**Background**

A rental firm lends automation to small assembly shops for weeks at a time. It needs a bench-top three-axis Cartesian robot that picks and places, dispenses or inspects. Each unit is carried in, bolted down, programmed by people new to it, and sent on. Hard knocks and end-stop crashes are normal.

**Goals**

- Carry 5 kg at the tool face.
- Travel at least 450 mm along the bench, 250 mm vertically and 220 mm outward.
- Reach 500 mm/s on every axis.
- Return to a taught point within 0.05 mm.
- Survive a full-speed overrun at either end of any axis.
- Hold the load when power fails.
- Keep its alignment when an axis is swapped or the robot is moved.
- Allow greasing on site with all motors in place.
- Works cost of about 2,500 euro, without the control cabinet.

**Constraints**

- 300 robots a year.
- Within 1,100 x 600 mm of bench and 750 mm of height, including travel, cables and plugs, without the tool.
- At most 35 kg, for a two-person lift.
- 220 V single phase; motors rated at 900 W together. Drives and controller stand in a separate cabinet.
- The work area stays open from above and from the front.
- Bench plates have M6 clearance holes in two rows 104 mm apart, four to a row at 200 mm pitch. On the centreline stand two 6 mm pins 500 mm apart, one round and one flatted, the first 50 mm past the first hole pair.
- Tools have four M5 screws on 51 x 58 mm and two 5 mm pins 58 mm apart, one round and one flatted.
- Dry indoor use inside an interlocked guard; earthing and stops to IEC 60204-1.
- The maker turns, mills, routes, saws, laser cuts, folds, welds and prints, and buys castings, forgings, extrusions, mouldings, coatings and standard drive parts.

## Design

**What the robot has to withstand**

I take strokes of 500, 280 and 250 mm, which leaves room for taught offsets. Three cases size the parts:

- *Reach:* 5 kg at 308 mm from the column's centre and a 3 kg arm at about 128 mm give 49 x 0.308 + 29 x 0.128 = 19 N m.
- *Lift:* about 10 kg hangs on the vertical screw, or 98 N.
- *Emergency stop:* the base axis moves about 22 kg. With screw and rotor inertia it behaves like 49 kg, so 2,160 N of peak thrust brakes it at 44 m/s².

**Keeping the bench open**

1. **A column rides on the base and carries the arm.** A gantry needs posts and a beam around the work. A column hung from the arm's tip would put 7.5 kg at full reach: (7.5 + 5) x 9.81 x 0.308 = 38 N m, twice the present moment.

2. **Three modules of falling width.** They are 135, 102 and 65 mm wide and 764, 498 and 390 mm long. Each can be exchanged whole, which suits a rental fleet.

3. **The arm lies on its side.** Its channel is then bent by the payload across its 65 mm width, where it is over four times as stiff as across its 37 mm height.

4. **Motors stand in line with the screws.** The column and its motor end 678 mm above the bench, so the height limit allows it. Folding the motor back would add a belt and pulleys to the cost.

**Moving at 500 mm/s and stopping in time**

5. **Ball screws, not toothed belts.** A belt stretches under load and lets the arm fall if it breaks. A 10 mm lead at 3,000 rpm gives 500 mm/s without a gearbox. Rolled C7 screws serve the cost aim, since the task needs repeatability more than absolute pitch accuracy.

6. **16 mm screws on base and column, 12 mm on the arm.** Over 678 mm between bearings, the base screw's 13.4 mm root buckles at about 14 kN, over six times peak thrust. A 12 mm screw would buckle at about 4.8 kN, a thin margin for crashes. Sharing the size also shares bearing blocks, locknuts and bumpers.

7. **Motors of 400, 400 and 100 W.** At 90% efficiency, each newton metre gives 565 N.

| Axis | Rated thrust | Peak thrust | Need |
|---|---|---|---|
| Base | 718 N | 2,160 N | stop 6.1 J: 2.8 mm at peak |
| Column | 718 N | 2,160 N | lift 98 N, then accelerate |
| Arm | 181 N | 537 N | stop 1.2 J: 2.2 mm at peak |

A 100 W motor on the base, whose lighter rotor leaves about 37 kg to stop, would need ½ x 37 x 0.5² / 537 = 8.6 mm to stop. The nearer limit sensor trips only 7 mm before its bumper.

8. **One fixed and one floating screw end.** A matched pair of angular contact bearings takes thrust at the motor end. The other bearing floats at least 0.5 mm each way. Peak torque of 3.82 N m stresses the 10 mm coupling seat to 19 MPa.

9. **Two rails where they fit.** The base rails are 78 mm apart and turn the 19 N m into a push and pull of about 240 N. The arm is only 47 mm wide inside, too narrow for two 32 mm guide blocks, so it has one 24 mm rail with a long block.

10. **A brake on the column screw.** The motor is too short to contain one. The load turns the screw with 98 x 0.010 / 2π = 0.16 N m; the brake holds 0.6 N m.

11. **Rubber rings around the screws.** They catch what the limit sensors miss. On the base I estimate 3.6 mm of squeeze, with metal meeting after 5.2 mm.

**A column that does not nod**

12. **A 15 mm upright with two gussets.** Braking pushes about 16 kg of column, arm and load with 700 N, some 350 mm up. The bare plate would bend 700 x 350³ / (3 x 69,000 x 39,375) = 3.7 mm. The column module screwed to it cannot help below its lowest screws, where the moment is greatest. Gussets 18 mm thick, tapering from 60 to 20 mm, make the section about 20 times stiffer at half height.

13. **Pins set the angles.** One piece has two round holes; its neighbour has a round hole and a slot, so small differences in pin distance do not jam. Slot play of 0.02 mm over the 116 mm between the upright's pins moves the tool, 366 mm from the round pin hole, by about 0.06 mm after a rebuild.

**Cables past a low arm**

14. **Flat cables in low drag chains.** The base chain has a 25 mm radius and its links top out at 88 mm. A round 5.2 mm power cable, at 7.5 diameters, needs 39 mm. The chain would then reach 116 mm, where the arm motor's encoder plug hangs at its lowest. Flat cables are at most 2.8 mm thick and need 21 mm. The tightest bend I allow is 7.9 times a cable's thickness.

15. **Every sensor and the brake has its own plug.** Nine slot sensors give two limits and a home point per axis. Base and column have 4 mm² earth wires; the arm is earthed through its motor cable.

**Making 300 a year**

- Bodies, covers and carriages: 6063-T6 extrusions, sawn, machined and anodised. Milling the base body from solid would turn over 60% of its section into chips.
- The 740 mm base body is machined on the gantry router, the shorter bodies on the mill.
- End plates, screw supports, foot, upright, gussets, arm plate and sensor riser: milled 6061-T6, anodised. Motor pilots are bored together with their dowel holes.
- Trays, chain brackets and flags: 2 mm stainless steel 304, laser cut and folded.
- Bearing retainers: laser-cut S235. Spacers and locknuts: turned C45.
- Bumpers: cut from NBR tube.
- Bought: motors, couplings, screws, guides, bearings, brake, sensors, chains, cables and fasteners.

**Assembly and service**

1. Screw down the rails, the first against its shoulder; add guide blocks and the fixed bearing support.
2. Fit the carriage and run it along to set the second rail.
3. Pass the screw and nut through; fit locknut, floating bearing and, on the column, the brake.
4. Fit coupling, motor plate, motor, sensors, tray, end cap and, except on the arm, the cover.
5. Build the bracket, pin it to the base, then add column, arm plate and arm, whose cover goes on last.
6. Fit chains and cables, then plug in.

The two large nuts are greased from nipples on the carriages, the arm's nut through the slot beside its cover. For the rails, two screws release each cover.

**Check against the brief**

- *Payload 5 kg:* to be tested. If all axes stop at peak torque with the load's centre 40 mm off the tool face, I estimate the arm's guide block at 0.9 times its static rating, which leaves little for shocks. At the face it is 0.6. This stays open: softer stops for deep tools have yet to be set.
- *Travel:* met; 500, 280 and 250 mm against 450, 250 and 220.
- *Speed:* met; 500 mm/s at 3,000 rpm, and the base screw whirls only at about 5,500.
- *Repeatability 0.05 mm:* to be tested; the nuts' axial play, which eats into it, has yet to be specified.
- *Overrun:* to be tested. I estimate up to 3.5 kN on a base bumper, which stops 49 kg at 71 m/s², 1.6 times the braking above. The arm's guide block, which takes the tool's share of that, belongs in the test. The arm's own bumper is harsher: 1.2 J over 2 mm means 1.2 kN on 9.6 kg, or 125 m/s². A load 40 mm off the face, and so 71 mm from the screw's axis, then tips the block with 5 x 125 x 0.071 = 44 N m. Its rating is about 57, so this belongs in the test too.
- *Load held:* met at rest; 0.6 against 0.16 N m. Stopping from full speed on the brake alone is to be tested.
- *Alignment after a swap or move:* to be tested; all module joints and the bench face have pin holes. The arm's are only 52 mm apart, so 0.02 mm of play moves the tool, 260 mm away, by 0.1 mm; the buyer must be asked whether that will do.
- *Greasing:* met; motors stay on. A tool that overhangs the arm's 67 mm carriage may have to come off before the arm's cover does, since only 3 mm lie between them.
- *Bench space:* met in length, about 950 mm with travel and cables, and in height, 678 mm. The width is to be tested: 491 mm leaves 109 mm for the cabinet's plugs and their cables. Their lengths must be added up first; angled plugs would save room.
- *Mass:* 30 kg estimated; to be weighed.
- *Supply:* met; 220 V, 900 W.
- *Open work area:* met; beside the base, only the arm and the column motor's plugs reach over the bench, behind the tool face.
- *Bench and tool patterns:* met; M6 at 104 x 200 mm with pins 500 mm apart, M5 at 51 x 58 mm with pins 58 mm apart.
- *IEC 60204-1:* to be tested. The 0.5 mm² power cores are under its usual 0.75 mm², and the sensors' 0.08 mm² cores under its 0.2 mm² for control circuits; their strength must be shown, or thicker ones fitted.
- *Cost:* not costed; quotes must be set against the 2,500 euro before release. Extrusions, rolled screws, shared 16 mm parts and direct drive serve it.

Other trade-offs: the slots beside the covers are open, so wet or dusty work is excluded. Changing the brake means taking the column module off. The tool's centre comes no lower than 208 mm above the bench, so low work needs a longer tool.

design.py (build123d, millimetres) builds the pieces and their assembly, and ends with product, the parts list, where each made piece names the folder of its shop programs. Its other words: bodies: what moves as one, the first standing still; joins: how the copies of a body hold; joints: a tree, each at 0 in the pose drawn; stops: copies that meet at the end of a range; loops: pins that close a linkage; couples: gears, screws, belts and cables; cables: drawn only; order: each copy with the way it comes from, and how far; show: about six seconds of the product at work; stands: false if it is held, hung or bolted down; mounted: what a wall, door or bench holds; carries: the load of its use; yearly: how many are made in a year; spec: the ratings, loads, sizes and flows of such a product; drives: what moves each axis; tools: tool points with their payload. Part 1 of 3:

FILE: design.py
"""Column-type Cartesian robot of three ball screw modules: base X, column Z and arm Y.

A module has its own frame: x across, y from the idle end toward the motor, z from the mounting face toward the cover.
"""
import math
from collections import defaultdict, namedtuple
from types import SimpleNamespace as Sizes

from build123d import *


# ---------------------------------------------------------------- standard sizes
Thread = namedtuple("Thread", "pitch clearance counterbore head key")
METRIC = {2: Thread(0.4, 2.4, 4.4, 3.8, 1.5), 3: Thread(0.5, 3.4, 6, 5.5, 2.5), 4: Thread(0.7, 4.5, 8, 7, 3),
          5: Thread(0.8, 5.5, 9.5, 8.5, 4), 6: Thread(1, 6.6, 11, 10, 5), 8: Thread(1.25, 9, 14, 13, 6)}  # ISO 4762
BUTTON = {3: (5.7, 1.65, 2), 4: (7.6, 2.2, 2.5), 5: (9.5, 2.75, 3)}  # ISO 7380: head, height, key
LEAD_IN, EDGE, SLIP, RUN = 0.4, 0.5, 0.02, 0.1  # chamfers of seats and edges; play of pilots and of bought pairs
EDGE_BREAK = 0.3  # brushed onto the cut edges of trays and covers, which are too long for the tumbler
LEAD, RPM, EFFICIENCY, PAYLOAD = 10, 3000, 0.9, 5
SPEED = LEAD * RPM / 60

# AC servo flanges: 60 frame with pilot 50 and PCD 70, 40 frame with pilot 30 and PCD 46.
# terminal and outlet: from, to, width, height; a lead: its root and its plug as (out, along);
# flute: where the corner reliefs of the flange screws end; pads: face, from, to, width; notch: width and length, at the seam.
MOTOR_60 = Sizes(frame=60, length=85, flange=7, seam=62, pilot=50, circle=70, bolt=(5, 16), shaft=(14, 30), rotor=28,
                 terminal=(27, 50, 36, 12), outlet=(61, 83, 24, 12), power=((37, 27), (97, 16)), encoder=((40, 66), (89, 57)),
                 aside=4, flute=85, pads=(), notch=(7, 3), rated=1.27, peak=3.82)
MOTOR_40 = Sizes(frame=40, length=90, flange=5, seam=68, pilot=30, circle=46, bolt=(4, 12), shaft=(8, 25), rotor=18,
                 terminal=(40, 60, 24, 11), outlet=(70, 88, 22, 12), power=((25, 40), (79, 26)), encoder=((29, 75), (68, 68)),
                 aside=-1, flute=49, pads=((-1, 69, 88, 26), (1, 49, 66, 30)), notch=None, rated=0.32, peak=0.95)
POWER_PLUG = Sizes(side=11, body=13, nose=11, lead=5.5, poles=2)
ENCODER_PLUG = Sizes(side=15, body=13, nose=11, lead=4.5, poles=3)
PAD = 1.5  # height of the pads on the small motor's case
KEY_WAY = 5  # bore for the driver of its flange screws
LATCH, BARB = 8, 0.6  # a plug's catch: behind the mouth, and how deep it hooks

# Ball screws with their supports, nut flanges to DIN 69051; bearings are bore, outside, width;
# abutment: the shoulder for the idle bearing's inner ring; chin and front: the bearing block's notch and first screws, from its face;
# clip: groove, thickness, lug; coupling: outside, length, hub; bumper: outside, bore, length
SCREW_16 = Sizes(d=16, ball=3.2, drive=10, bearing=(12, 28, 8), fixed="7001", idle_bearing=(10, 26, 8), idle="6000", clip=(9.6, 1, 3.3),
                 spacer=5, locknut=(22, 19, 8), coupling=(32, 25, 8.5), clamp=(3, 10), nut=(28, 37), flange=(48, 40), circle=38,
                 nut_screw=5, nut_angles=(0, 45, 135, 180, 225, 315), bumper=(26, 18, 9), block=(40, 18), shoulder=4, foot=22,
                 block_screw=5, block_gauge=24, retainer_holes=(14.5, 13), retainer_bore=24, abutment=12.5, chin=5, front=12.5)
SCREW_12 = Sizes(d=12, ball=2.4, drive=6, bearing=(8, 22, 7), fixed="708", idle_bearing=(6, 15, 5), idle="696", clip=(5.7, 0.7, 2.7),
                 spacer=3, locknut=(16, 14, 6), coupling=(22, 22, 7), clamp=(2, 6), nut=(24, 35), flange=(40, 30), circle=32,
                 nut_screw=4, nut_angles=(30, 150, 210, 330), bumper=(22, 16, 7), block=(32, 14), shoulder=3, foot=18,
                 block_screw=4, block_gauge=18, retainer_holes=(11.5, 9.5), retainer_bore=18, abutment=7.8, chin=8.5, front=13.5)
NUT_FLANGE, NIPPLE_ANGLE = 10, 172.5  # the arm's nut has its nipple in the flange, in line with the wide slot
NUT_SCREW_WAY = 8  # its screws pass over the heads of the guide block's first screws, and take their thread behind them
GREASE_AT, GREASE_ANGLE, GREASE_HOLE = 27, 112, 3  # the large nuts are fed through their body, from the carriage's wing
NIPPLE = (7, 3, 5.5)  # across flats, head, shank
BLOCK_AXIS, BLOCK_FOOT, IDLE_BLOCK, RETAINER = 30, 10, 12, 3
# Bumpers are NBR of 90 Shore A. From full speed X (6.1 J) squeezes its own by 3.6 mm, Z (5.2 J) by 3.4 and Y (1.2 J) by 2;
# metal would meet after 5.2 mm, on Y after 3.8. The idle blocks back them with a web, clear of the floating bearing.
BUMPER_SUNK, BUMPER_WEB, FLOAT = 1, 2, 0.5
CHIN_HEIGHT, BLOCK_CHAMFER = 13.5, 2  # the bearing block makes room for guide blocks and pocket corners as its bumper gives
SHAFT_GAP, SPACER_EDGE, FINE_PITCH = 1.5, 0.2, 1
CAP_SEAT, SEAL_ROOM = 8, 0.5  # the seat in the arm's end cap ends clear of the screw's tip, and each thread clear of the idle bearing's seal
NIP, JOURNAL_FIT = 0.3, 0.006  # the bearing pair stands proud for its retainer; the idle journal is k5
# The column's motor is too short for a brake, so that sits on the screw. It holds 0.6 N m; arm and payload turn the screw with 0.16 N m.
# bore: clear of the circlip's lugs; hub: square, length, place of its set screw; lead: across and along
BRAKE = Sizes(d=48, length=14, bore=18, circle=42, flange=7, journal=8, flat=3, hub=(12, 11, 5), disc=(34, 2), lead=(20, 14.5))
BRAKE_BLOCK, BRAKE_LEGS = 62, 4  # width; its legs pass the bumper's load to the end cap

# Profile rails: rail is width, height; block is width, length, height over the rail's seat; port: height of its grease hole
EG15 = Sizes(name="EGH15CA", rail=(15, 12.5), pitch=60, screw=(4, 16), sink=5.3, block=(34, 56.8, 24), steel=39.8, under=4.5,
             holes=(26, 26), tap=(4, 6), port=18.5, nipple=(5, 5.7), grams_mm=1.25, grams=150)
MGN15 = Sizes(name="MGN15C", rail=(15, 10), pitch=40, screw=(3, 10), sink=4.5, block=(32, 42.1, 16), steel=26.7, under=4,
              holes=(25, 20), tap=(3, 4), port=13, nipple=None, grams_mm=1.06, grams=59)
MGW12 = Sizes(name="MGW12H", rail=(24, 8.5), pitch=40, screw=(4, 10), sink=4.5, block=(40, 60.4, 14), steel=45.6, under=3.4,
              holes=(28, 28), tap=(3, 3.6), port=11, nipple=None, grams_mm=1.49, grams=103)

# ---------------------------------------------------------------- modules
# ribs: first groove and count; side: where the sensors are; sense: the joint's direction along the module;
# pose: the carriage's idle end; ahead: its way to the motor-end bumper; block_screws: (seat, length), inner row first;
# grease: thread and height of the nipple on the wing.
X = Sizes(name="X", length=764, cap=12, width=135, wall=10, top=48, heel=1, axis=40, motor=MOTOR_60, side=1, sense=1,
          cover=106, lip=60, eave=69, crown=74.5, ribs=(17, 12), slot=20, grooves=(9.5, 28), end_screws=((62.5, 43), (44.5, 5.5)),
          carriage=140, wing=(57, 68, 79), pose=560, sensors=(109, 602, 630),
          ahead=6, floor=12, tray_slot=8, screw=SCREW_16, guide=EG15, rails=(-39, 39), rail_seat=10, rail_span=(26, 726),
          blocks=(32, 108), block_screws=((54, 25), (54, 25)), hump=(30, 68), wing_taps=(6, (15, 125)), wing_dowel=40, nut_screws=20, grease=(6, 54.5))
Z = Sizes(name="Z", length=498, cap=12, width=102, wall=9, top=47, heel=1, axis=38, motor=MOTOR_60, side=1, sense=1,
          cover=82, lip=57, eave=65.5, crown=69, ribs=(17, 8), slot=17.5, grooves=(7.5, 24), end_screws=((46, 42), (40, 5)),
          carriage=116, wing=(43, 52, 72), pose=290, sensors=(157,),
          ahead=46, floor=8.5, tray_slot=8, screw=SCREW_16, guide=MGN15, rails=(-25.5, 25.5), rail_seat=5, rail_span=(39, 429),
          blocks=(24, 66.5), block_screws=((24, 6), (52.5, 35)), hump=(22, 64), wing_taps=(5, (30, 77)), wing_dowel=101, nut_screws=16, grease=(5, 52))
Y = Sizes(name="Y", length=390, cap=10, width=65, wall=9, top=37, heel=3, axis=38, motor=MOTOR_40, side=-1, sense=-1,
          cover=44, lip=57.5, eave=65, crown=66, ribs=(10, 4), slot=22, grooves=(), end_screws=((27.5, 30), (27.5, 6)),
          carriage=67, wing=(25, 33, 69), pose=239, sensors=(82, 268, 339), wing_taps=(5, (8, 59)), wing_dowel=33.5,
          ahead=47, floor=8.5, tray_slot=14, screw=SCREW_12, guide=MGW12, rails=(0,), rail_seat=6.5, rail_span=(13, 335),
          blocks=(18.5,), block_screws=((23.5, 6),), hump=(8, 60), nut_screws=25, grease=None)
SHOULDER_R, EAVE_R, INSIDE_R, DIE_R = 4, 2.5, 3, 0.5
COVER_WALL, COVER_BOSS, RIB_PITCH, RIB_R, GROOVE_R, GAP = 2.5, 7, 2.6, 0.7, 0.8, 1.5
SLOT_MOUTH, SLOT_LIP, SLOT_WIDTH, SLOT_DEPTH, NOTCH = 3.4, 1.5, 5.9, 5, 6.5  # T-slot for GB/T 39 M3 square nuts
COVER_SHORT, PIN_PLAY = 0.5, 0.3  # room for the saw's and the drill jig's tolerance
COVER_SWING = 13  # a cover comes off its pins with its motor end swung out this far
POCKET_R, RUN_OUT, TAP_DEPTH, RAIL_PLAY = 6.5, 5.5, 12, 0.5
# The base's sensor leads are laid into open grooves in its underside: a notch at each sensor, a lipped duct, and a crossing to the connector
DUCT = Sizes(x=60, width=7, depth=3.2, mouth=3.6, lip=1, notch=6, crossing=(680, 12))
BENCH_ROWS, BENCH_DOWELS = (60, 260, 460, 660), (110, 610)
BENCH_HOLES, BENCH_TAPS = (15, BENCH_ROWS), (52, BENCH_ROWS)  # half gauge and places: M6 from inside, or from below with the cover on
COLUMN_HOLES, COLUMN_DOWELS = (11, (60, 170, 280, 390)), (100, 350)
ARM_HOLES = (18.5, (320, 372))
DOWEL, BLOCK_DOWEL, BENCH_DOWEL, COVER_PIN, DOWEL_LENGTH, END_DOWEL_INSET = 5, 4, 6, 3, 10, 5
DOWEL_FLOAT = 0.5  # a piece goes onto two dowels with a reamed hole and a slot, which has this room each way for their distance

# ---------------------------------------------------------------- bracket and arm plate
PLATE, FOOT, UPRIGHT_AT, UPRIGHT_HEIGHT, CORNER_R = 15, 140, 65, 417, 10
GUSSET, GUSSET_X, GUSSET_FOOT, GUSSET_TOP = 18, 48, 60, 20
UPRIGHT_SCREWS, UPRIGHT_DOWELS, GUSSET_FOOT_SCREWS = (-40, 0, 40), (-58, 58), (20, 45)
UPRIGHT_DOWEL_LENGTH = 20  # they pass through the foot and end just above the wings, which keep them from dropping out
GUSSET_SCREWS = (50, 160, 270, 380)
ARM_PLATE, ARM_AT = (110, 96, 12), (368, 452)  # width, height, thickness; the arm's tip and centre height
COVER_WAY = (80, 2)  # channel in the arm plate's back: with the arm at its lowest, the column's cover swings out and draws off upward
WING_SET_BACK, WING_ROOT = Z.carriage - ARM_PLATE[1], Z.wing[0] - 2 * DIE_R  # the column's wings end with the arm plate
LEAD_WAY, LEAD_WAY_D = (10, 328), 7  # where the column's sensor leads pass the gusset
SPLITTER, SPLITTER_HOLES, COLUMN_SPLITTER, ARM_SPLITTER = (30, 12, 10), 14, (16, LEAD_WAY[1]), (-8, 413)
CLEAT, CLEAT_HOLES, CLEATS = (48, 10, 8), 40, (130, 230, 400)
COLUMN_GAP = 0.3  # the column hangs on its dowels, clear of the foot
POWER_CABLE, ENCODER_CABLE, EARTH_WIRE, SENSOR_LEAD = 5.2, 4.5, 4, 2  # round cables, which pass no chain
# The chains carry flat cables, with their cores side by side in a PUR jacket of 0.5
Flat = namedtuple("Flat", "thick wide cores")
FLAT_POWER = Flat(2.8, 7, "servo 300 V, 4 x 0.5 mm2, shielded")
FLAT_ENCODER = Flat(2.8, 5, "encoder, two shielded twisted pairs of 0.14 mm2")
FLAT_SIGNAL = Flat(2.2, 8, "signal, 2 x 0.34 + 7 x 0.08 mm2")
FLAT_TOOL = Flat(2.2, 5, "signal, 2 x 0.34 + 2 x 0.08 mm2")
FLAT_EARTH = Flat(2.4, 7, "earth, 4 mm2 in four bunches")
CLEAT_LANES, BRAKE_LANE, SQUEEZE = {FLAT_EARTH: -13, FLAT_ENCODER: -6, FLAT_POWER: 1, FLAT_SIGNAL: 9.5}, 15.5, 0.2
LEAD_CLIP, LEAD_CLIPS, CLIP_LANE = (10, 12, 3.2), (240, 160, 60), 9.5  # under the arm
LUG, EARTH_TAP = Sizes(ring=9.5, thick=1, barrel=5.6, reach=16, teeth=8), 9  # toothed M4 ring terminal for 4 mm2
EARTH_SCREW, EARTH_WASHER = (4, 10), (9, 1)  # with a captive conical spring washer
BASE_EARTH, COLUMN_EARTH = (-38, 32), (-26, 192)
BRAKE_SOCKET, BRAKE_SOCKET_LENGTH = (26, 70), 14  # on the upright's back
GROMMET = Sizes(flange=(10, 1.5), bore=4.5, shank=6)

# ---------------------------------------------------------------- sensors, sheet metal and drag chains
SENSOR = Sizes(ears=(26, 6.4, 4), holes=19, inner=2, outer=15.5, tail=8, fork=18.5, gap=5, throat=9)  # T-shaped slot sensor
BEAM = (SENSOR.inner + SENSOR.outer) / 2
LEAD_PLUG = Sizes(section=(SENSOR.outer - SENSOR.inner, SENSOR.ears[1]), body=4, nose=(9, 3, 4), key=(1.5, 0.8), grip=0.05)  # it ends the sensor's tail
RAISED, RISER = (321, 348), (12, 54, 8)  # the column's home and upper limit stand on a riser
SHEET, BEND_R, TRAY_LIP = 2, 2, 8  # the lip is as low as the brake folds it
FLAG, FLAG_HOLES = (30, 14), (18, 9)
# at: place on the carriage; web: height of the fold; tab: offset and width; out: extra stand-off.
# The limits trip 5 mm before the bumpers (X: 7 and 12), outside strokes of 500, 280 and 250 that the controller keeps to.
X_FLAG = Sizes(module=X, at=70, web=52, tab=(-2, 16), out=0)
Z_FLAG = Sizes(module=Z, at=101, web=51, tab=(11, 12), out=0)
Z_HOME_FLAG = Sizes(module=Z, at=46, web=51, tab=(-35, 12), out=RISER[0])
Y_FLAG = Sizes(module=Y, at=Y.carriage / 2, web=44.5, tab=(21, 7), out=0)
BIG_LINK = Sizes(name="Large", pitch=31.5, width=40, height=20, cheek=3.4, bar=2, back=21, belly=12, window=(12, 11), pin=7, tail=38, holes=(20, 32))
SMALL_LINK = Sizes(name="Small", pitch=14.3, width=20, height=12, cheek=1.1, bar=1.2, back=4, belly=4, window=None, pin=3.5, tail=21, holes=(10, 17))
LINK_PLAY, END_FLOOR, COMB = 0.15, 1.5, 4
SEPARATOR, SEPARATORS = (8, 1), (-6, 4)  # length and thickness, and places across the large link: a bay for each stack of cables
END_LOCK = 1.2  # a tongue on the moving end link keeps the last link from folding back
# across and floor: the fixed run's bed; fixed and moving: the end pins along the module; loop: the way it bends toward.
X_CHAIN = Sizes(module=X, link=BIG_LINK, radius=25, across=-92, floor=18, loop=-1, fixed=583, tray=(12, 752), tray_edge=-116,
                count=18, moving=644)
Z_CHAIN = Sizes(module=Z, link=SMALL_LINK, radius=25, across=-66, floor=18, loop=1, fixed=66, tray=(28, 492), tray_edge=-80,
                count=33, moving=409)
Y_CHAIN = Sizes(module=Y, link=SMALL_LINK, radius=18.5, across=Y.tray_slot, floor=Y.width / 2 + SHEET, loop=-1, fixed=358, tray=(10, 380), tray_edge=31,
                count=26, moving=261)
TRAY_SCREWS, TRAY_MARGIN = 6, 12
TOOL_BRACKET = Sizes(span=(3, 20), post=55, foot=40.5, screws=(7, 16), screw_z=46)
CONNECTOR, CONNECTOR_AT, CONNECTOR_HOLES = (38.5, 92.5, 36), 690, 104
MAINS_AT, SIGNALS_AT, SOCKET_LEVEL = -28, 15, 21  # the two sockets on the box's side
LEAD_GRIP = Sizes(at=DUCT.crossing[0] + 2, d=9.5, hole=10, length=4)  # takes the sensor leads up through the tray
TOOL_SOCKET = (7.5, 6)

for m in (X, Z, Y):  # stations along each screw, from the motor plate inward
    m.plate = m.length - m.cap
    m.coupling_at = m.length - m.motor.shaft[1] - SHAFT_GAP - m.screw.coupling[2]
    m.locknut_at = m.coupling_at - 0.5 - m.screw.locknut[2]
    m.retainer_at = m.locknut_at - m.screw.spacer
    m.bearings_at = m.retainer_at - 2 * m.screw.bearing[2]
    m.block_at = m.bearings_at - m.screw.shoulder
    m.legs, m.idle_width = (BRAKE_LEGS, BRAKE_BLOCK) if m is Z else (0, m.screw.block[0])
    m.idle_face = m.cap + (0 if m is Y else m.legs + IDLE_BLOCK)
    m.idle_at = m.idle_face - BUMPER_SUNK - (0 if m is Y else BUMPER_WEB) - FLOAT - m.screw.idle_bearing[2]
    m.proud = m.screw.bumper[2] - BUMPER_SUNK
    m.core = m.block_at - m.proud - m.ahead - m.pose
    m.back = m.pose - NUT_FLANGE - m.proud - m.idle_face
    m.seat = m.rail_seat + m.guide.block[2]
    m.wing_mid = (m.wing[0] + m.wing[1]) / 2
FOOT_TOP = X.wing[2] + PLATE
UPRIGHT_FACE = X.pose + UPRIGHT_AT
UPRIGHT_BACK = UPRIGHT_FACE + PLATE
ARM_FACE = UPRIGHT_FACE - Z.wing[2] - ARM_PLATE[2]
X.place, X.on, X.moves = Location(), "base", "column"
Z.place, Z.on, Z.moves = Location((0, UPRIGHT_FACE, FOOT_TOP + COLUMN_GAP), (90, 0, 0)), "column", "arm"
Y.place, Y.on, Y.moves = Plane((ARM_AT[0], ARM_FACE, ARM_AT[1]), x_dir=(0, 0, 1), z_dir=(0, -1, 0)).location, "arm", "tool"
FOOT_PLACE = Pos(0, X.pose, X.wing[2])
UPRIGHT_PLACE = Pos(0, UPRIGHT_FACE, FOOT_TOP)
ARM_PLATE_PLACE = Z.place * Pos(0, Z.pose, Z.wing[2])

RIGHT, LEFT, REAR, FRONT, UP, DOWN = (1, 0, 0), (-1, 0, 0), (0, 1, 0), (0, -1, 0), (0, 0, 1), (0, 0, -1)
STANDING, HANGING = (Align.CENTER, Align.CENTER, Align.MIN), (Align.CENTER, Align.CENTER, Align.MAX)
ALONG = Rot(-90, 0, 0)  # lays a round piece's z along the screw
BOTH = (-1, 1)


# ================================================================ features
# kind: tap, clear (for a screw of size d, counterbored by sink), ream, drill, seat (bored) or recess; way: out of the face;
# onward: how deep a thread's core hole runs on; slotted: the second of two dowel holes is a slot that points at the first.
Holes = namedtuple("Holes", "kind d way points depth through sink pointed onward slotted", defaults=(False, 0, False, 0, False))
DRILL_POINT = 0.3  # length of a 118 degree point for each mm of diameter


def mouths(holes):
    return [Plane(point, z_dir=holes.way).location for point in holes.points]


def round_holes(holes):
    return holes._replace(points=holes.points[:1]) if holes.slotted else holes


def dowel_slot(holes, offset=0):
    """The mouth of a dowel pair's slot, offset outward; the pin slips between its flanks."""
    first, second = map(Vector, holes.points)
    with BuildSketch(Plane(second, x_dir=second - first, z_dir=-Vector(holes.way)), mode=Mode.PRIVATE) as slot:
        SlotCenterToCenter(2 * DOWEL_FLOAT, holes.d + SLIP + 2 * offset)
    return slot.sketch


def cut_holes(table):
    """Cuts each pattern of a hole table into the part that is being built."""
    for h in table.values():
        d, depth = h.d, h.depth
        if h.slotted:
            extrude(dowel_slot(h), amount=depth, mode=Mode.SUBTRACT)
            extrude(dowel_slot(h, LEAD_IN), amount=LEAD_IN, taper=45, mode=Mode.SUBTRACT)
        with Locations(*mouths(round_holes(h))):
            Cylinder((METRIC[h.d].clearance if h.kind == "clear" else h.d) / 2, h.depth, align=HANGING, mode=Mode.SUBTRACT)
            if h.sink:
                Cylinder(METRIC[h.d].counterbore / 2, h.sink, align=HANGING, mode=Mode.SUBTRACT)
            if h.kind == "tap" and not h.through:
                d, depth = h.d - METRIC[h.d].pitch, h.onward or h.depth + 2 * METRIC[h.d].pitch
                Cylinder(d / 2, depth, align=HANGING, mode=Mode.SUBTRACT)
            if h.pointed:
                with Locations((0, 0, -depth)):
                    Cone(0, d / 2, DRILL_POINT * d, align=HANGING, mode=Mode.SUBTRACT)
            if h.kind in ("ream", "seat"):
                Cone(h.d / 2, h.d / 2 + LEAD_IN, LEAD_IN, align=HANGING, mode=Mode.SUBTRACT)


def block(xs, ys, zs, mode=Mode.ADD):
    """A box between two values on each axis."""
    with Locations((sum(xs) / 2, sum(ys) / 2, sum(zs) / 2)):
        Box(*(abs(b - a) for a, b in (xs, ys, zs)), mode=mode)


def patch(xs, ys, radius=0, mode=Mode.ADD):
    """A rectangle between two values on each axis of the sketch."""
    with Locations((sum(xs) / 2, sum(ys) / 2)):
        sides = abs(xs[1] - xs[0]), abs(ys[1] - ys[0])
        RectangleRounded(*sides, radius, mode=mode) if radius else Rectangle(*sides, mode=mode)


def run_along(section, start, end, mode=Mode.ADD):
    """Extrudes a cross-section along the module."""
    extrude(Plane.XZ.offset(-start) * section, amount=end - start, dir=REAR, mode=mode)


def corners(sketch, *points):
    """The sketch's corners at these points and at their mirror images."""
    return [v for v in sketch.vertices() if any(math.dist((abs(v.X), v.Y), p) < 0.01 for p in points)]


def mirrored(half):
    return [*half, *[(-x, y) for x, y in reversed(half)]]


def polar(radius, angle):
    return radius * math.cos(math.radians(angle)), radius * math.sin(math.radians(angle))


# ================================================================ module: body, cover and ends
def module_outline(m, notched=False):
    """Outline of the end plates; the notch lets slot nuts in."""
    w, c = m.width / 2, m.cover / 2
    with BuildSketch() as outline:
        with BuildLine():
            Polyline(*mirrored([(c, m.eave), (c, m.top), (w, m.top), (w, 0)]))
            ThreePointArc((-c, m.eave), (0, m.crown), (c, m.eave))
        make_face()
        for point, radius in (((c, m.eave), EAVE_R), ((c, m.top), INSIDE_R), ((w, m.top), SHOULDER_R), ((w, 0), m.heel)):
            fillet(corners(outline, point), radius)
        if notched:
            with Locations((m.side * w, m.slot)):
                SlotOverall(2 * SLOT_DEPTH, NOTCH, mode=Mode.SUBTRACT)
    return outline.sketch


def body_section(m):
    w, inner = m.width / 2, m.width / 2 - m.wall
    with BuildSketch() as section:
        Polygon(*mirrored([(w, 0), (w, m.top), (inner, m.top), (inner, m.floor)]), align=None)
        fillet(corners(section, (w, m.top)), SHOULDER_R)
        fillet(corners(section, (w, 0)), m.heel)
        fillet(corners(section, (inner, m.top)), DIE_R)
        for side, z in ((m.side, m.slot), (-m.side, m.tray_slot)):
            patch((side * w, side * (w - SLOT_LIP)), (z - SLOT_MOUTH / 2, z + SLOT_MOUTH / 2), mode=Mode.SUBTRACT)
            patch((side * (w - SLOT_LIP), side * (w - SLOT_DEPTH)), (z - SLOT_WIDTH / 2, z + SLOT_WIDTH / 2), mode=Mode.SUBTRACT)
        for z in m.grooves:
            with Locations((m.side * w, z)):
                Circle(GROOVE_R, mode=Mode.SUBTRACT)
        if m is X:
            for width, levels in ((DUCT.mouth, (0, DUCT.lip)), (DUCT.width, (DUCT.lip, DUCT.depth))):
                patch([DUCT.x + side * width / 2 for side in BOTH], levels, mode=Mode.SUBTRACT)
    return section.sketch


def body_pockets(m):
    """Milled seats as (across, along, height): the bearing blocks', then the rails'.

    Only the first rail lies against a shoulder; the second is set parallel to it by running the carriage along.
    """
    half, bed = m.screw.block[0] / 2 + 1, m.axis - BLOCK_AXIS
    seats = [((-half, half), (m.block_at - RUN_OUT, m.retainer_at + m.screw.foot + RUN_OUT), bed)]
    if m is not Y:
        seats.append(([side * (m.idle_width / 2 + 1) for side in BOTH], (m.cap - 2 * RUN_OUT, m.idle_face + RUN_OUT), bed))
    for x in m.rails:
        rail, shoulder = m.guide.rail[0] / 2, 0 if x == m.rails[0] else RAIL_PLAY
        seats.append(((x - rail - RAIL_PLAY, x + rail + shoulder), (m.rail_span[0] - RUN_OUT, m.rail_span[1] + RUN_OUT), m.rail_seat))
    return seats


def lead_grooves():
    """Milled across the base's underside, as (width, along, the cutter's way across)."""
    (along, width), edge = DUCT.crossing, X.width / 2
    notches = [(DUCT.notch, y + DUCT.notch / 2 - SENSOR_LEAD / 2 - SQUEEZE, (edge + DUCT.notch, DUCT.x)) for y in X.sensors]
    return [*notches, (width, along, (-edge - width, DUCT.x + (DUCT.width - width) / 2 - EDGE))]


def rail_stations(m):
    start, end = m.rail_span
    count = (end - start - 20) // m.guide.pitch + 1
    return [(start + end) / 2 + (k - (count - 1) / 2) * m.guide.pitch for k in range(count)]


def end_points(m, y):
    return [(side * x, y, z) for x, z in m.end_screws for side in BOTH]


def end_dowels(m, y, way, pointed=False, slotted=False):
    """Two pins in the walls locate an end plate that centres a motor or a bearing; at unlike heights, they clear the T-slots."""
    x = m.side * (m.width / 2 - END_DOWEL_INSET)
    return Holes("ream", BLOCK_DOWEL, way, [(x, y, m.tray_slot), (-x, y, m.slot)], DOWEL_LENGTH / 2 + 1, pointed=pointed, slotted=slotted)


def cover_points(m, y):
    return [(side * (m.cover / 2 - 4), y, m.lip + COVER_BOSS / 2) for side in BOTH]


def rows(pattern, z):
    return [(side * pattern[0], y, z) for y in pattern[1] for side in BOTH]


def body_holes(m):
    support, bed = bearing_block_holes(m.screw), m.axis - BLOCK_AXIS
    feet = [(x, m.block_at + y, 0) for x, y, _ in support["front screws"].points + support["foot screws"].points]
    table = {"rail screws": Holes("tap", m.guide.screw[0], UP, [(x, y, m.rail_seat) for x in m.rails for y in rail_stations(m)], m.rail_seat, True),
             "block screws": Holes("clear", m.screw.block_screw, DOWN, feet, bed, True, m.screw.block_screw + 0.4),
             "block dowels": Holes("ream", BLOCK_DOWEL, UP, [(x, m.block_at + y, bed) for x, y, _ in support["dowels"].points], DOWEL_LENGTH / 2 + 1),
             "cap screws": Holes("tap", 4, FRONT, end_points(m, m.cap), TAP_DEPTH),
             "plate screws": Holes("tap", 4, REAR, end_points(m, m.plate), TAP_DEPTH),
             "plate dowels": end_dowels(m, m.plate, REAR, True)}
    if m is not Y:
        table["idle screws"] = Holes("clear", 4, DOWN, [(x, m.cap + y, 0) for x, y, _ in idle_block_holes(m)["screws"].points], bed, True, 4.4)
    if m is X:
        table["mounting"] = Holes("clear", 6, UP, rows(BENCH_HOLES, m.floor), m.floor, True, 6.4)
        table["bench screws"] = Holes("tap", 6, DOWN, rows(BENCH_TAPS, 0), m.floor, True)
        table["dowels"] = Holes("ream", BENCH_DOWEL, DOWN, [(0, y, 0) for y in BENCH_DOWELS], DOWEL_LENGTH - 2)
    elif m is Z:
        table["mounting"] = Holes("tap", 5, DOWN, rows(COLUMN_HOLES, 0), m.floor, True)
        table["dowels"] = Holes("ream", DOWEL, DOWN, [(0, y, 0) for y in COLUMN_DOWELS], DOWEL_LENGTH / 2 + 1, slotted=True)
        table["brake lead"] = Holes("drill", SENSOR_LEAD + 1, DOWN, [(*BRAKE.lead, 0)], bed, True)
    else:
        table["mounting"] = Holes("clear", 5, UP, rows(ARM_HOLES, m.floor), m.floor, True, 5.4)
        table["dowels"] = Holes("ream", DOWEL, DOWN, [(0, y, 0) for y in ARM_HOLES[1]], DOWEL_LENGTH / 2 - 0.5, slotted=True)
        table["cap dowels"] = end_dowels(m, m.cap, FRONT, True)
    return table


def module_body(m):
    with BuildPart() as body:
        run_along(body_section(m), m.cap, m.plate)
        for across, along, height in body_pockets(m):
            with BuildSketch(Plane.XY.offset(height)):
                patch(across, along, RUN_OUT)
            extrude(amount=m.floor - height, mode=Mode.SUBTRACT)
        if m is X:
            with BuildSketch():
                for width, y, (start, end) in lead_grooves():
                    with Locations(((start + end) / 2, y)):
                        SlotCenterToCenter(abs(end - start), width)
            extrude(amount=DUCT.depth, mode=Mode.SUBTRACT)
        cut_holes(body_holes(m))
    return body.part


def cover_section(m):
    c, rise = m.cover / 2, m.crown - m.eave
    radius = (c * c + rise * rise) / (2 * rise)
    arch = lambda x, r: m.crown - radius + math.sqrt(r * r - x * x)
    inner, under = c - COVER_BOSS, radius - COVER_WALL
    with BuildSketch() as section:
        with BuildLine():
            for side in BOTH:
                Polyline((side * c, m.eave), (side * c, m.lip), (side * inner, m.lip), (side * inner, arch(inner, under)))
            ThreePointArc((-c, m.eave), (0, m.crown), (c, m.eave))
            ThreePointArc((-inner, arch(inner, under)), (0, m.crown - COVER_WALL), (inner, arch(inner, under)))
        make_face()
        fillet(corners(section, (c, m.eave), (inner, arch(inner, under))), EAVE_R)
        fillet(corners(section, (c, m.lip), (inner, m.lip)), DIE_R)
        ribs = [m.ribs[0] + k * RIB_PITCH for k in range(m.ribs[1])]
        with Locations(*[(side * x, arch(x, radius) + 0.2) for x in ribs for side in BOTH]):
            Circle(RIB_R, mode=Mode.SUBTRACT)
    return section.sketch


def cover_holes(m):
    return {"pins": Holes("drill", COVER_PIN + PIN_PLAY, FRONT, cover_points(m, m.cap + COVER_SHORT), DOWEL_LENGTH / 2 + 1, pointed=True),
            "screws": Holes("tap", 3, REAR, cover_points(m, m.plate), 11)}


def module_cover(m):
    with BuildPart() as cover:
        run_along(cover_section(m), m.cap + COVER_SHORT, m.plate)
        chamfer(cover.faces().filter_by(Axis.Y).edges(), EDGE_BREAK)
        cut_holes(cover_holes(m))
    return cover.part


def end_cap_holes(m):
    table = {"screws": Holes("clear", 4, FRONT, end_points(m, 0), m.cap, True, 4.4),
             "cover pins": Holes("ream", COVER_PIN, REAR, cover_points(m, m.cap), DOWEL_LENGTH / 2 + 1)}
    if m is Y:  # the arm's floating bearing sits in the cap
        table["bumper"] = Holes("recess", m.screw.bumper[0] + 0.2, REAR, [(0, m.cap, m.axis)], BUMPER_SUNK)
        table["bearing"] = Holes("seat", m.screw.idle_bearing[1], REAR, [(0, m.cap - BUMPER_SUNK, m.axis)], CAP_SEAT)
        table["dowels"] = end_dowels(m, m.cap, REAR, slotted=True)
    elif m is Z:
        table["brake"] = Holes("recess", BRAKE.d + 1, REAR, [(0, m.cap, m.axis)], BRAKE.length - m.legs + 0.5)
    else:
        table["journal"] = Holes("recess", 20, REAR, [(0, m.cap, m.axis)], 3)
    return table


def motor_bolts(motor):
    return [polar(motor.circle / 2, angle) for angle in (45, 135, 225, 315)]


def motor_plate_holes(m):
    earth = {"earth": Holes("tap", EARTH_SCREW[0], REAR, [(BASE_EARTH[0], m.cap, BASE_EARTH[1])], m.cap, True)} if m is X else {}
    return {"screws": Holes("clear", 4, REAR, end_points(m, m.cap), m.cap, True, 4.4), "dowels": end_dowels(m, 0, FRONT, slotted=True), **earth,
            "cover screws": Holes("clear", 3, REAR, cover_points(m, m.cap), m.cap, True, 3.4),
            "motor screws": Holes("tap", m.motor.bolt[0], REAR, [(x, m.cap, m.axis + z) for x, z in motor_bolts(m.motor)], m.cap, True),
            "motor pilot": Holes("seat", m.motor.pilot, REAR, [(0, m.cap, m.axis)], m.cap, True)}


def end_plate(m, table, notched):
    with BuildPart() as plate:
        run_along(module_outline(m, notched), 0, m.cap)
        chamfer(plate.faces().sort_by(Axis((0, 0, 0), table["screws"].way))[-1].edges(), EDGE)
        cut_holes(table)
    return plate.part


# ================================================================ module: carriage and screw supports
def carriage_section(m, stock=0):
    """The winged section; stock is left on the block seats and wing tops for milling."""
    inner, outer, top = m.wing
    half, shelf, seat = m.width / 2 - m.wall - 1, m.lip - GAP, m.seat - stock
    hump, crest = m.hump
    belly = [(m.screw.block[0] / 2, m.axis - 20), (m.screw.block[0] / 2, seat)] if m is X else []
    with BuildSketch() as section:
        Polygon(*mirrored([*belly, (half, seat), (half, m.top + GAP), (outer, m.top + GAP), (outer, top + stock), (inner, top + stock),
                           (inner, shelf), (hump + (crest - shelf) / 2, shelf), (hump, crest)]), align=None)
        fillet(corners(section, (half, m.top + GAP), (outer, m.top + GAP), (inner, shelf), (hump, crest)), 2 * DIE_R)
        with Locations((0, m.axis)):
            Circle(m.screw.d / 2 + 1, mode=Mode.SUBTRACT)
    return section.sketch


def carriage_pocket(m):
    """Room under the deck for the bearing block: across, along, roof."""
    half = m.screw.block[0] / 2 + 1
    return (-half, half), (m.core, m.carriage + 2 * POCKET_R), m.axis + m.screw.block[1] + 1


def nut_bolts(s):
    return [polar(s.circle / 2, angle) for angle in s.nut_angles]


def carriage_holes(m):
    s, g, crest, (size, taps) = m.screw, m.guide, m.hump[1], m.wing_taps
    table = {"wing screws": Holes("tap", size, UP, rows((m.wing_mid, taps), m.wing[2]), 10 if m is Y else TAP_DEPTH),
             "wing dowels": Holes("ream", DOWEL, UP, rows((m.wing_mid, [m.wing_dowel]), m.wing[2]), DOWEL_LENGTH / 2 + 1),
             "nut screws": Holes("tap", s.nut_screw, FRONT, [(x, 0, m.axis + z) for x, z in nut_bolts(s)], m.nut_screws - NUT_FLANGE + 1.2),
             "nut": Holes("seat", s.nut[0], FRONT, [(0, 0, m.axis)], s.nut[1] + FLOAT)}
    if m is Y:
        table["nut screw ways"] = table["nut screws"]._replace(kind="clear", depth=NUT_SCREW_WAY)
    for row, (seat, _), side in zip(("inner", "outer"), m.block_screws, BOTH):
        pattern = abs(m.rails[-1] + side * g.holes[0] / 2), [y + k * g.holes[1] / 2 for y in m.blocks for k in BOTH]
        table[f"{row} block screws"] = Holes("clear", g.tap[0], UP, rows(pattern, crest), crest - m.seat, True, crest - seat)
    flags = [f for f in (X_FLAG, Z_FLAG, Z_HOME_FLAG, Y_FLAG) if f.module is m]
    chain = next(c for c in (X_CHAIN, Z_CHAIN, Y_CHAIN) if c.module is m)
    for name, side, points in (("flag screws", m.side, [p for f in flags for p in flag_holes(f)["screws"].points]),
                               ("bracket screws", -m.side, bracket_holes(chain)["screws"].points)):
        table[name] = Holes("tap", 3, (side, 0, 0), [(side * m.wing[1], y, z) for _, y, z in points], 5.6)
    if m.grease:  # the core hole runs on into the top of the nut's seat
        table["grease"] = Holes("tap", m.grease[0], LEFT, [(-m.wing[1], GREASE_AT, m.grease[1])], 7, pointed=True, onward=m.wing[1] - GREASE_HOLE)
    else:  # the arm's flag may go on either wing
        table["spare flag screws"] = table["flag screws"]._replace(way=RIGHT, points=[(-x, y, z) for x, y, z in table["flag screws"].points])
    return table


def module_carriage(m):
    across, along, roof = carriage_pocket(m)
    with BuildPart() as carriage:
        run_along(carriage_section(m), 0, m.carriage)
        with BuildSketch():
            patch(across, along, POCKET_R)
        extrude(amount=roof, mode=Mode.SUBTRACT)
        if m is Z:
            for side in BOTH:
                block((side * WING_ROOT, side * m.wing[1]), (0, WING_SET_BACK), (m.top, m.wing[2]), Mode.SUBTRACT)
        cut_holes(carriage_holes(m))
    return carriage.part


def block_section(s, width=None):
    with BuildSketch() as section:
        patch([side * (width or s.block[0]) / 2 for side in BOTH], (-BLOCK_AXIS, s.block[1]))
        fillet(section.vertices().group_by(Axis.Y)[-1], INSIDE_R)
    return section.sketch


def block_head(s):
    return s.shoulder + 2 * s.bearing[2] - NIP


def retainer_points(s):
    return [(a * s.retainer_holes[0], b * s.retainer_holes[1]) for a in BOTH for b in BOTH]


def bearing_block_holes(s):
    head = block_head(s)
    front, foot = s.front, head + s.foot - 7
    return {"front screws": Holes("tap", s.block_screw, DOWN, rows((s.block_gauge / 2, [front]), -BLOCK_AXIS), 11),
            "foot screws": Holes("tap", s.block_screw, DOWN, rows((s.block_gauge / 2, [foot]), -BLOCK_AXIS), BLOCK_FOOT, True),
            "dowels": Holes("ream", BLOCK_DOWEL, DOWN, [(0, y, -BLOCK_AXIS) for y in (front, foot)], DOWEL_LENGTH / 2 + 1, slotted=True),
            "retainer screws": Holes("tap", 3, REAR, [(x, head, z) for x, z in retainer_points(s)], 6),
            "bearings": Holes("seat", s.bearing[1], REAR, [(0, head, 0)], head - s.shoulder),
            "inner ring": Holes("recess", s.retainer_bore, REAR, [(0, s.shoulder, 0)], FLOAT),
            "spacer": Holes("recess", s.bumper[1], REAR, [(0, s.shoulder - FLOAT, 0)], s.shoulder - FLOAT, True),
            "bumper": Holes("recess", s.bumper[0] + 0.2, FRONT, [(0, 0, 0)], BUMPER_SUNK)}


def bearing_block(s):
    """Housing of the fixed bearing pair; its foot takes the tipping moment of the thrust."""
    across = -s.block[0] / 2, s.block[0] / 2
    with BuildPart() as housing:
        run_along(block_section(s), 0, block_head(s))
        block(across, (0, block_head(s) + s.foot), (-BLOCK_AXIS, BLOCK_FOOT - BLOCK_AXIS))
        chamfer(housing.faces().sort_by(Axis.Y)[0].edges(), BLOCK_CHAMFER)
        block(across, (0, s.chin), (-BLOCK_AXIS, CHIN_HEIGHT - BLOCK_AXIS), Mode.SUBTRACT)
        cut_holes(bearing_block_holes(s))
    return housing.part


def idle_block_holes(m):
    s = m.screw
    seat = s.idle_bearing[2] + 2 * FLOAT
    table = {"screws": Holes("tap", 4, DOWN, rows((s.block_gauge / 2, [m.legs + IDLE_BLOCK / 2]), -BLOCK_AXIS), 10),
             "bearing": Holes("seat", s.idle_bearing[1], FRONT, [(0, m.legs, 0)], seat),
             "ball screw": Holes("recess", s.bumper[1], FRONT, [(0, m.legs + seat, 0)], IDLE_BLOCK - seat, True),
             "bumper": Holes("recess", s.bumper[0] + 0.2, REAR, [(0, m.legs + IDLE_BLOCK, 0)], BUMPER_SUNK)}
    if m is Z:
        table["brake screws"] = Holes("tap", 3, FRONT, [(x, m.legs, z) for x, z in brake_bolts()], IDLE_BLOCK, True)
    return table


def idle_block(m):
    """Housing of the floating bearing; the column's carries the brake between two legs."""
    with BuildPart() as housing:
        run_along(block_section(m.screw, m.idle_width), 0, m.legs + IDLE_BLOCK)
        if m is Z:
            block((-BRAKE.d / 2 - 1, BRAKE.d / 2 + 1), (0, m.legs), (-BLOCK_AXIS, BLOCK_AXIS), Mode.SUBTRACT)
        cut_holes(idle_block_holes(m))
    return housing.part


def retainer(s):
    with BuildPart() as plate:
        with BuildSketch():
            RectangleRounded(s.block[0], 2 * s.block[1], INSIDE_R)
            Circle(s.retainer_bore / 2, mode=Mode.SUBTRACT)
            with Locations(*retainer_points(s)):
                Circle(METRIC[3].clearance / 2, mode=Mode.SUBTRACT)
        extrude(amount=RETAINER)
    return plate.part


def ring(outside, bore, length, edge=0):
    with BuildPart() as part:
        with BuildSketch():
            Circle(outside / 2)
            Circle(bore / 2, mode=Mode.SUBTRACT)
        extrude(amount=length)
        if edge:
            chamfer(part.edges().filter_by(GeomType.CIRCLE).group_by(SortBy.RADIUS)[-1], edge)
    return part.part


def set_screw_places(s):
    return [Plane((*polar(s.locknut[0] / 2, angle), s.locknut[2] / 2), z_dir=(*polar(1, angle), 0)).location for angle in (240, 300)]


def locknut(s):
    outside, flats, length = s.locknut
    with BuildPart() as nut:
        add(ring(outside, s.bearing[0], length, EDGE))
        Box(flats, outside, length, align=STANDING, mode=Mode.INTERSECT)
        with Locations(*set_screw_places(s)):
            Cylinder(1.5, outside / 2, align=HANGING, mode=Mode.SUBTRACT)
    return nut.part


# ================================================================ bracket and arm plate
def foot_holes():
    wings, middle = carriage_holes(X), UPRIGHT_AT + PLATE / 2
    gussets = GUSSET_X, [UPRIGHT_AT + PLATE + y for y in GUSSET_FOOT_SCREWS]
    return {"wing screws": Holes("clear", 6, UP, [(x, y, PLATE) for x, y, _ in wings["wing screws"].points], PLATE, True, 8),
            "wing dowels": Holes("ream", DOWEL, DOWN, [(x, y, 0) for x, y, _ in wings["wing dowels"].points], DOWEL_LENGTH / 2 + 1, slotted=True),
            "upright screws": Holes("clear", 8, DOWN, [(x, middle, 0) for x in UPRIGHT_SCREWS], PLATE, True, 8.4),
            # cut from the same side as the wing dowels: these four pins square the arm to the base
            "upright dowels": Holes("ream", DOWEL, DOWN, [(x, middle, 0) for x in UPRIGHT_DOWELS], PLATE, True, slotted=True),
            "gusset screws": Holes("clear", 6, DOWN, rows(gussets, 0), PLATE, True, 8)}


def make_foot():
    with BuildPart() as foot:
        block((-FOOT / 2, FOOT / 2), (0, FOOT), (0, PLATE))
        cut_holes(foot_holes())
    return foot.part


def upright_outline():
    with BuildSketch() as outline:
        patch((-FOOT / 2, FOOT / 2), (0, UPRIGHT_HEIGHT))
        fillet(outline.vertices().group_by(Axis.Y)[-1], CORNER_R)
    return outline.sketch


def upright_holes():
    x, z = COLUMN_SPLITTER
    return {"column screws": Holes("clear", 5, REAR, [(a, PLATE, b + COLUMN_GAP) for a, b, _ in rows(COLUMN_HOLES, 0)], PLATE, True, 6.4),
            "column dowels": Holes("ream", DOWEL, FRONT, [(0, 0, b + COLUMN_GAP) for b in COLUMN_DOWELS], DOWEL_LENGTH / 2 + 1),
            "gusset screws": Holes("clear", 5, FRONT, [(a, 0, b) for a, b, _ in rows((GUSSET_X, GUSSET_SCREWS), 0)], PLATE, True, 8),
            "splitter screws": Holes("tap", 3, REAR, [(x, PLATE, z + k * SPLITTER_HOLES / 2) for k in BOTH], 9),
            "cleat screws": Holes("tap", 3, REAR, [(k * CLEAT_HOLES / 2, PLATE, b) for b in CLEATS for k in BOTH], 9),
            "brake lead": Holes("drill", LEAD_WAY_D, REAR, [(BRAKE.lead[0], PLATE, BRAKE.lead[1] + COLUMN_GAP)], PLATE, True),
            "earth": Holes("tap", EARTH_SCREW[0], REAR, [(COLUMN_EARTH[0], PLATE, COLUMN_EARTH[1])], EARTH_TAP),
            "foot screws": Holes("tap", 8, DOWN, [(a, PLATE / 2, 0) for a in UPRIGHT_SCREWS], 16),
            "foot dowels": Holes("ream", DOWEL, DOWN, [(a, PLATE / 2, 0) for a in UPRIGHT_DOWELS], DOWEL_LENGTH / 2 + 2, pointed=True)}


def make_upright():
    with BuildPart() as upright:
        run_along(upright_outline(), 0, PLATE)
        cut_holes(upright_holes())
    return upright.part


def gusset_outline():
    with BuildSketch() as outline:
        Polygon((0, 0), (GUSSET_FOOT, 0), (GUSSET_TOP, UPRIGHT_HEIGHT), (0, UPRIGHT_HEIGHT), align=None)
        fillet(corners(outline, (GUSSET_TOP, UPRIGHT_HEIGHT)), CORNER_R)
    return outline.sketch


def gusset_holes():
    return {"upright screws": Holes("tap", 5, FRONT, [(0, 0, z) for z in GUSSET_SCREWS], TAP_DEPTH),
            "foot screws": Holes("tap", 6, DOWN, [(0, y, 0) for y in GUSSET_FOOT_SCREWS], TAP_DEPTH),
            "lead way": Holes("drill", LEAD_WAY_D, RIGHT, [(GUSSET / 2, *LEAD_WAY)], GUSSET, True)}


def make_gusset():
    with BuildPart() as gusset:
        extrude(Plane.YZ * gusset_outline(), amount=GUSSET / 2, both=True)
        cut_holes(gusset_holes())
    return gusset.part

def arm_plate_holes():
    wings, thick, level = carriage_holes(Z), ARM_PLATE[2], FOOT_TOP + COLUMN_GAP + Z.pose
    on_plate = lambda points: [(ARM_AT[0] - y, ARM_AT[1] + x - level, thick) for x, y, _ in points]
    return {"wing screws": Holes("clear", 5, UP, [(x, y, thick) for x, y, _ in wings["wing screws"].points], thick, True, 5.4),
            "wing dowels": Holes("ream", DOWEL, DOWN, [(x, y, 0) for x, y, _ in wings["wing dowels"].points], DOWEL_LENGTH / 2 + 1, slotted=True),
            "arm screws": Holes("tap", 5, UP, on_plate(body_holes(Y)["mounting"].points), thick, True),
            "arm dowels": Holes("ream", DOWEL, UP, on_plate(body_holes(Y)["dowels"].points), DOWEL_LENGTH / 2 + 2),
            "splitter screws": Holes("tap", 3, UP, [(ARM_SPLITTER[0] + k * SPLITTER_HOLES / 2, ARM_SPLITTER[1] - level, thick) for k in BOTH], thick, True)}


def make_arm_plate():
    width, height, thick = ARM_PLATE
    with BuildPart() as plate:
        block((-width / 2, width / 2), (Z.carriage - height, Z.carriage), (0, thick))
        block((-COVER_WAY[0] / 2, COVER_WAY[0] / 2), (0, Z.carriage), (0, COVER_WAY[1]), Mode.SUBTRACT)
        cut_holes(arm_plate_holes())
    return plate.part


# ================================================================ sheet metal
def folded(line):
    """Section of a folded sheet from the corners of its middle line."""
    with BuildSketch() as section:
        with BuildLine():
            FilletPolyline(*line, radius=BEND_R + SHEET / 2)
        trace(line_width=SHEET)
    return section.sketch


def end_link_points(c, pin, level):
    """Screw holes of a chain's end link in the module's frame."""
    places = [pin - c.loop * hole for hole in c.link.holes]
    return [(level, y, c.across) if c.module is Y else (c.across, y, level) for y in places]


def tray_line(c):
    t, bed = SHEET / 2, c.floor - SHEET / 2
    if c.module is Y:
        return [(bed, c.tray_edge), (bed, t), (bed - t + TRAY_LIP, t)]
    wall, under = -c.module.width / 2 - t, DUCT.depth if c.module is X else 0
    return [(wall, under + 0.5), (wall, bed), (c.tray_edge + t, bed), (c.tray_edge + t, bed - t + TRAY_LIP)]


def tray_holes(c):
    m, first, last = c.module, c.tray[0] + TRAY_MARGIN, c.tray[1] - TRAY_MARGIN
    anchor = end_link_points(c, c.fixed, c.floor)
    if m is Y:
        return {"screws": Holes("clear", 3, RIGHT, [(c.floor, first, m.tray_slot)], SHEET, True), "anchor": Holes("clear", 3, RIGHT, anchor, SHEET, True)}
    stations = [first + k * (last - first) / (TRAY_SCREWS - 1) for k in range(TRAY_SCREWS)]
    table = {"screws": Holes("clear", 3, LEFT, [(-m.width / 2 - SHEET, y, m.tray_slot) for y in stations], SHEET, True),
             "anchor": Holes("drill", 4.2, UP, anchor, SHEET, True)}  # for M3 clinch nuts
    if m is X:
        table["connector"] = Holes("drill", 4.2, UP, [(c.across, CONNECTOR_AT + k * CONNECTOR_HOLES / 2, c.floor) for k in BOTH], SHEET, True)
        table["sensor leads"] = Holes("recess", LEAD_GRIP.hole, UP, [(c.across, LEAD_GRIP.at, c.floor)], SHEET, True)
    return table


def chain_tray(c):
    line = tray_line(c)
    with BuildPart() as tray:
        run_along(folded(line), *c.tray)
        rims = [tray.faces().sort_by_distance((x, sum(c.tray) / 2, z))[0] for x, z in (line[0], line[-1])]
        chamfer(tray.faces().filter_by(Axis.Y).edges() + ShapeList(rims).edges().filter_by(Axis.Y), EDGE_BREAK)
        cut_holes(tray_holes(c))
    return tray.part


def shelf_level(c):
    return c.floor + 2 * c.radius


def shelf_span(c):
    """Where the moving end link lies on its bracket, along the carriage."""
    pin = c.moving - c.module.pose
    return sorted((pin - c.loop * (c.link.holes[0] - 5), pin - c.loop * (c.link.holes[1] + 5)))


def bracket_line(c):
    m, t, shelf = c.module, SHEET / 2, shelf_level(c) - SHEET / 2
    if m is Y:
        return [(m.wing[1] + t, TOOL_BRACKET.foot), (m.wing[1] + t, TOOL_BRACKET.post), (shelf, TOOL_BRACKET.post), (shelf, c.across - c.link.width / 2)]
    return [(-m.wing[1] - t, m.top + 3), (-m.wing[1] - t, shelf), (c.across - c.link.width / 2, shelf)]


def bracket_holes(c):
    m, b = c.module, TOOL_BRACKET
    anchor = end_link_points(c, c.moving - m.pose, shelf_level(c))
    if m is Y:
        return {"screws": Holes("clear", 3, RIGHT, [(m.wing[1] + SHEET, y, b.screw_z) for y in b.screws], SHEET, True),
                "key ways": Holes("clear", 3, RIGHT, [(shelf_level(c), y, b.screw_z) for y in b.screws], SHEET, True),
                "anchor": Holes("drill", 4.2, RIGHT, anchor, SHEET, True)}
    return {"screws": Holes("clear", 3, LEFT, [(-m.wing[1] - SHEET, y, m.top + 8) for _, y, _ in anchor], SHEET, True),
            "anchor": Holes("drill", 4.2, UP, anchor, SHEET, True)}


def chain_bracket(c):
    with BuildPart() as bracket:
        run_along(folded(bracket_line(c)), *(TOOL_BRACKET.span if c.module is Y else shelf_span(c)))
        if c.module is Y:  # its shelf steps aside, clear of the last link
            (start, end), level, edge = shelf_span(c), (shelf_level(c) - SHEET, shelf_level(c)), c.across + c.link.width / 2 + 1
            block(level, (TOOL_BRACKET.span[0], end), (c.across - c.link.width / 2, edge + 10))
            block(level, (0, start), (0, edge), Mode.SUBTRACT)
        cut_holes(bracket_holes(c))
    return bracket.part


def flag_line(f):
    m = f.module
    wing, beam = m.side * (m.wing[1] + SHEET / 2), m.side * (m.width / 2 + f.out + BEAM)
    return [(wing, f.web + FLAG[1]), (wing, f.web), (beam, f.web), (beam, m.slot + SENSOR.fork - SENSOR.throat + 2)]


def flag_holes(f):
    m, (pitch, rise) = f.module, FLAG_HOLES
    return {"screws": Holes("clear", 3, (m.side, 0, 0), [(m.side * (m.wing[1] + SHEET), f.at + k * pitch / 2, f.web + rise) for k in BOTH], SHEET, True)}


def flag(f):
    """A cranked tab under a plate; it keeps a limit's beam cut right up to the bumper."""
    wing, edge = flag_line(f)[0]
    plate, tab = [f.at + k * FLAG[0] / 2 for k in BOTH], [f.at + f.tab[0] + k * f.tab[1] / 2 for k in BOTH]
    with BuildPart() as part:
        run_along(folded(flag_line(f)), *tab)
        block((wing - SHEET / 2, wing + SHEET / 2), (min(plate + tab), max(plate + tab)), (f.web + BEND_R + SHEET, edge))
        cut_holes(flag_holes(f))
    return part.part


def riser_holes():
    middle = sum(RAISED) / 2
    return {"screws": Holes("clear", 3, RIGHT, [(RISER[0], y - middle + k * SENSOR.holes / 2, 0) for y in RAISED for k in BOTH], RISER[0], True)}


def make_sensor_riser():
    with BuildPart() as riser:
        Box(*RISER, align=(Align.MIN, Align.CENTER, Align.CENTER))
        cut_holes(riser_holes())
    return riser.part


# ================================================================ the made pieces of each size
def make_x_body(): return module_body(X)
def make_z_body(): return module_body(Z)
def make_y_body(): return module_body(Y)
def make_x_cover(): return module_cover(X)
def make_z_cover(): return module_cover(Z)
def make_y_cover(): return module_cover(Y)
def make_x_end_cap(): return end_plate(X, end_cap_holes(X), notched=False)
def make_z_end_cap(): return end_plate(Z, end_cap_holes(Z), notched=True)
def make_y_end_cap(): return end_plate(Y, end_cap_holes(Y), notched=False)
def make_x_motor_plate(): return end_plate(X, motor_plate_holes(X), notched=True)
def make_z_motor_plate(): return end_plate(Z, motor_plate_holes(Z), notched=True)
def make_y_motor_plate(): return end_plate(Y, motor_plate_holes(Y), notched=False)
def make_x_carriage(): return module_carriage(X)
def make_z_carriage(): return module_carriage(Z)
def make_y_carriage(): return module_carriage(Y)
def make_bearing_block_16(): return bearing_block(SCREW_16)
def make_bearing_block_12(): return bearing_block(SCREW_12)
def make_idle_block(): return idle_block(X)
def make_brake_block(): return idle_block(Z)
def make_retainer_16(): return retainer(SCREW_16)
def make_retainer_12(): return retainer(SCREW_12)
def make_locknut_16(): return locknut(SCREW_16)
def make_locknut_12(): return locknut(SCREW_12)
def make_spacer_16(): return ring(SCREW_16.d, SCREW_16.bearing[0] + RUN, SCREW_16.spacer, SPACER_EDGE)
def make_spacer_12(): return ring(SCREW_12.d, SCREW_12.bearing[0] + RUN, SCREW_12.spacer, SPACER_EDGE)
def make_bumper_16(): return ring(*SCREW_16.bumper)
def make_bumper_12(): return ring(*SCREW_12.bumper)
def make_x_tray(): return chain_tray(X_CHAIN)
def make_z_tray(): return chain_tray(Z_CHAIN)
def make_y_tray(): return chain_tray(Y_CHAIN)
def make_x_chain_bracket(): return chain_bracket(X_CHAIN)
def make_z_chain_bracket(): return chain_bracket(Z_CHAIN)
def make_y_chain_bracket(): return chain_bracket(Y_CHAIN)
def make_x_flag(): return flag(X_FLAG)
def make_z_flag(): return flag(Z_FLAG)
def make_z_home_flag(): return flag(Z_HOME_FLAG)
def make_y_flag(): return flag(Y_FLAG)


# ================================================================ bought: guides, ball screws, bearings, couplings
def rail_section(g, play=0):
    width, height = g.rail
    with BuildSketch() as section:
        patch((-width / 2 - play, width / 2 + play), (0, height + 6 * play))
        with Locations(*[(side * (width / 2 + 0.3), height - 3) for side in BOTH]):
            Circle(1.6 - play, mode=Mode.SUBTRACT)
    return section.sketch


def rail_holes(m):
    g = m.guide
    return {"screws": Holes("clear", g.screw[0], UP, [(0, y, g.rail[1]) for y in rail_stations(m)], g.rail[1], True, g.sink)}


def make_rail(m):
    with BuildPart() as rail:
        run_along(rail_section(m.guide), *m.rail_span)
        cut_holes(rail_holes(m))
    return rail.part


def guide_block_taps(g):
    return [(a * g.holes[0] / 2, b * g.holes[1] / 2, g.block[2]) for a in BOTH for b in BOTH]


def make_guide_block(g):
    width, length, height = g.block
    with BuildPart() as part:
        block((-width / 2, width / 2), (-g.steel / 2, g.steel / 2), (g.under, height))
        block((0.4 - width / 2, width / 2 - 0.4), (-length / 2, length / 2), (g.under, height - 0.6))  # return caps and wipers
        run_along(rail_section(g, RUN / 2), -length, length, Mode.SUBTRACT)
        with Locations(*guide_block_taps(g)):
            Cylinder(g.tap[0] / 2, g.tap[1], align=HANGING, mode=Mode.SUBTRACT)
        ends = [Plane((0, side * length / 2, g.port), z_dir=(0, side, 0)).location for side in BOTH]
        if g.nipple:
            d, out = g.nipple
            with Locations(ends[0]):
                Cylinder(d / 2, out / 3, align=STANDING)
                Cone(d / 3, d / 4, out, align=STANDING)
        with Locations(*ends[:1 if g.nipple else 2]):
            Cylinder(0.7, 12, mode=Mode.SUBTRACT)
    return part.part


def make_ball_screw(m):
    """Rolled right-hand screw with machined ends, along z."""
    s, (groove, clip, _) = m.screw, m.screw.clip
    start, end = m.idle_at + s.idle_bearing[2], m.bearings_at - s.spacer
    steps = [(s.idle_bearing[0], m.idle_at - clip - 1), (groove, m.idle_at - clip - 0.1), (s.idle_bearing[0] + JOURNAL_FIT, m.idle_at), (s.abutment, start),
             (s.d, start + SEAL_ROOM), (s.bearing[0], end), (s.drive, m.locknut_at + s.locknut[2]), (0, m.coupling_at + s.coupling[2])]
    if m is Z:
        steps.insert(0, (BRAKE.journal, m.cap + m.legs - BRAKE.length + 0.5))
    with BuildPart() as screw:
        for (d, z), (_, top) in zip(steps, steps[1:]):
            with Locations((0, 0, z)):
                Cylinder(d / 2, top - z, align=STANDING)
        ends = screw.edges().filter_by(GeomType.CIRCLE).sort_by(Axis.Z)
        chamfer([ends[0], ends[-1]], 0.3)
        if m is Z:  # the flat drives the brake's hub
            block((BRAKE.flat, s.d), (-s.d, s.d), (0, steps[1][1]), Mode.SUBTRACT)
        with BuildLine(mode=Mode.PRIVATE) as turn:
            Helix(LEAD, LEAD, s.d / 2 + 0.3)
        with BuildSketch(Plane.XZ):
            with Locations((s.d / 2 + 0.3, 0)):
                Circle(s.ball / 2)
        track = sweep(path=turn.line, is_frenet=True, mode=Mode.PRIVATE)
        with Locations(*[Location((0, 0, start + 3 + k * LEAD), (0, 0, 90)) for k in range(int(end - start - 6) // LEAD)]):
            add(track, mode=Mode.SUBTRACT)
    return screw.part


def nipple_place(s):
    return Plane((*polar(s.flange[0] / 2 - 1, -NIPPLE_ANGLE), -NUT_FLANGE / 2), z_dir=(*polar(1, -NIPPLE_ANGLE), 0)).location


def make_ball_nut(m):
    s = m.screw
    with BuildPart() as nut:
        Cylinder(s.flange[0] / 2, NUT_FLANGE, align=HANGING)
        Box(*s.flange, NUT_FLANGE, align=HANGING, mode=Mode.INTERSECT)
        Cylinder((s.nut[0] - SLIP) / 2, s.nut[1], align=STANDING)
        chamfer(nut.edges().sort_by(Axis.Z)[-1], EDGE)
        Cylinder((s.d + RUN) / 2, 3 * s.nut[1], mode=Mode.SUBTRACT)
        with Locations(*nut_bolts(s)):
            Cylinder(METRIC[s.nut_screw].clearance / 2, NUT_FLANGE, align=HANGING, mode=Mode.SUBTRACT)
        if m.grease:
            with Locations(Plane((0, 0, GREASE_AT), z_dir=(*polar(1, -GREASE_ANGLE), 0))):
                Cylinder(GREASE_HOLE / 2, s.nut[0], align=STANDING, mode=Mode.SUBTRACT)
        else:
            with Locations(nipple_place(s)):
                Cylinder(4.5, 2, align=STANDING, mode=Mode.SUBTRACT)
                Cylinder(3, 7, align=HANGING, mode=Mode.SUBTRACT)
                Cylinder(1, s.flange[0] / 2, align=HANGING, mode=Mode.SUBTRACT)
    return nut.part
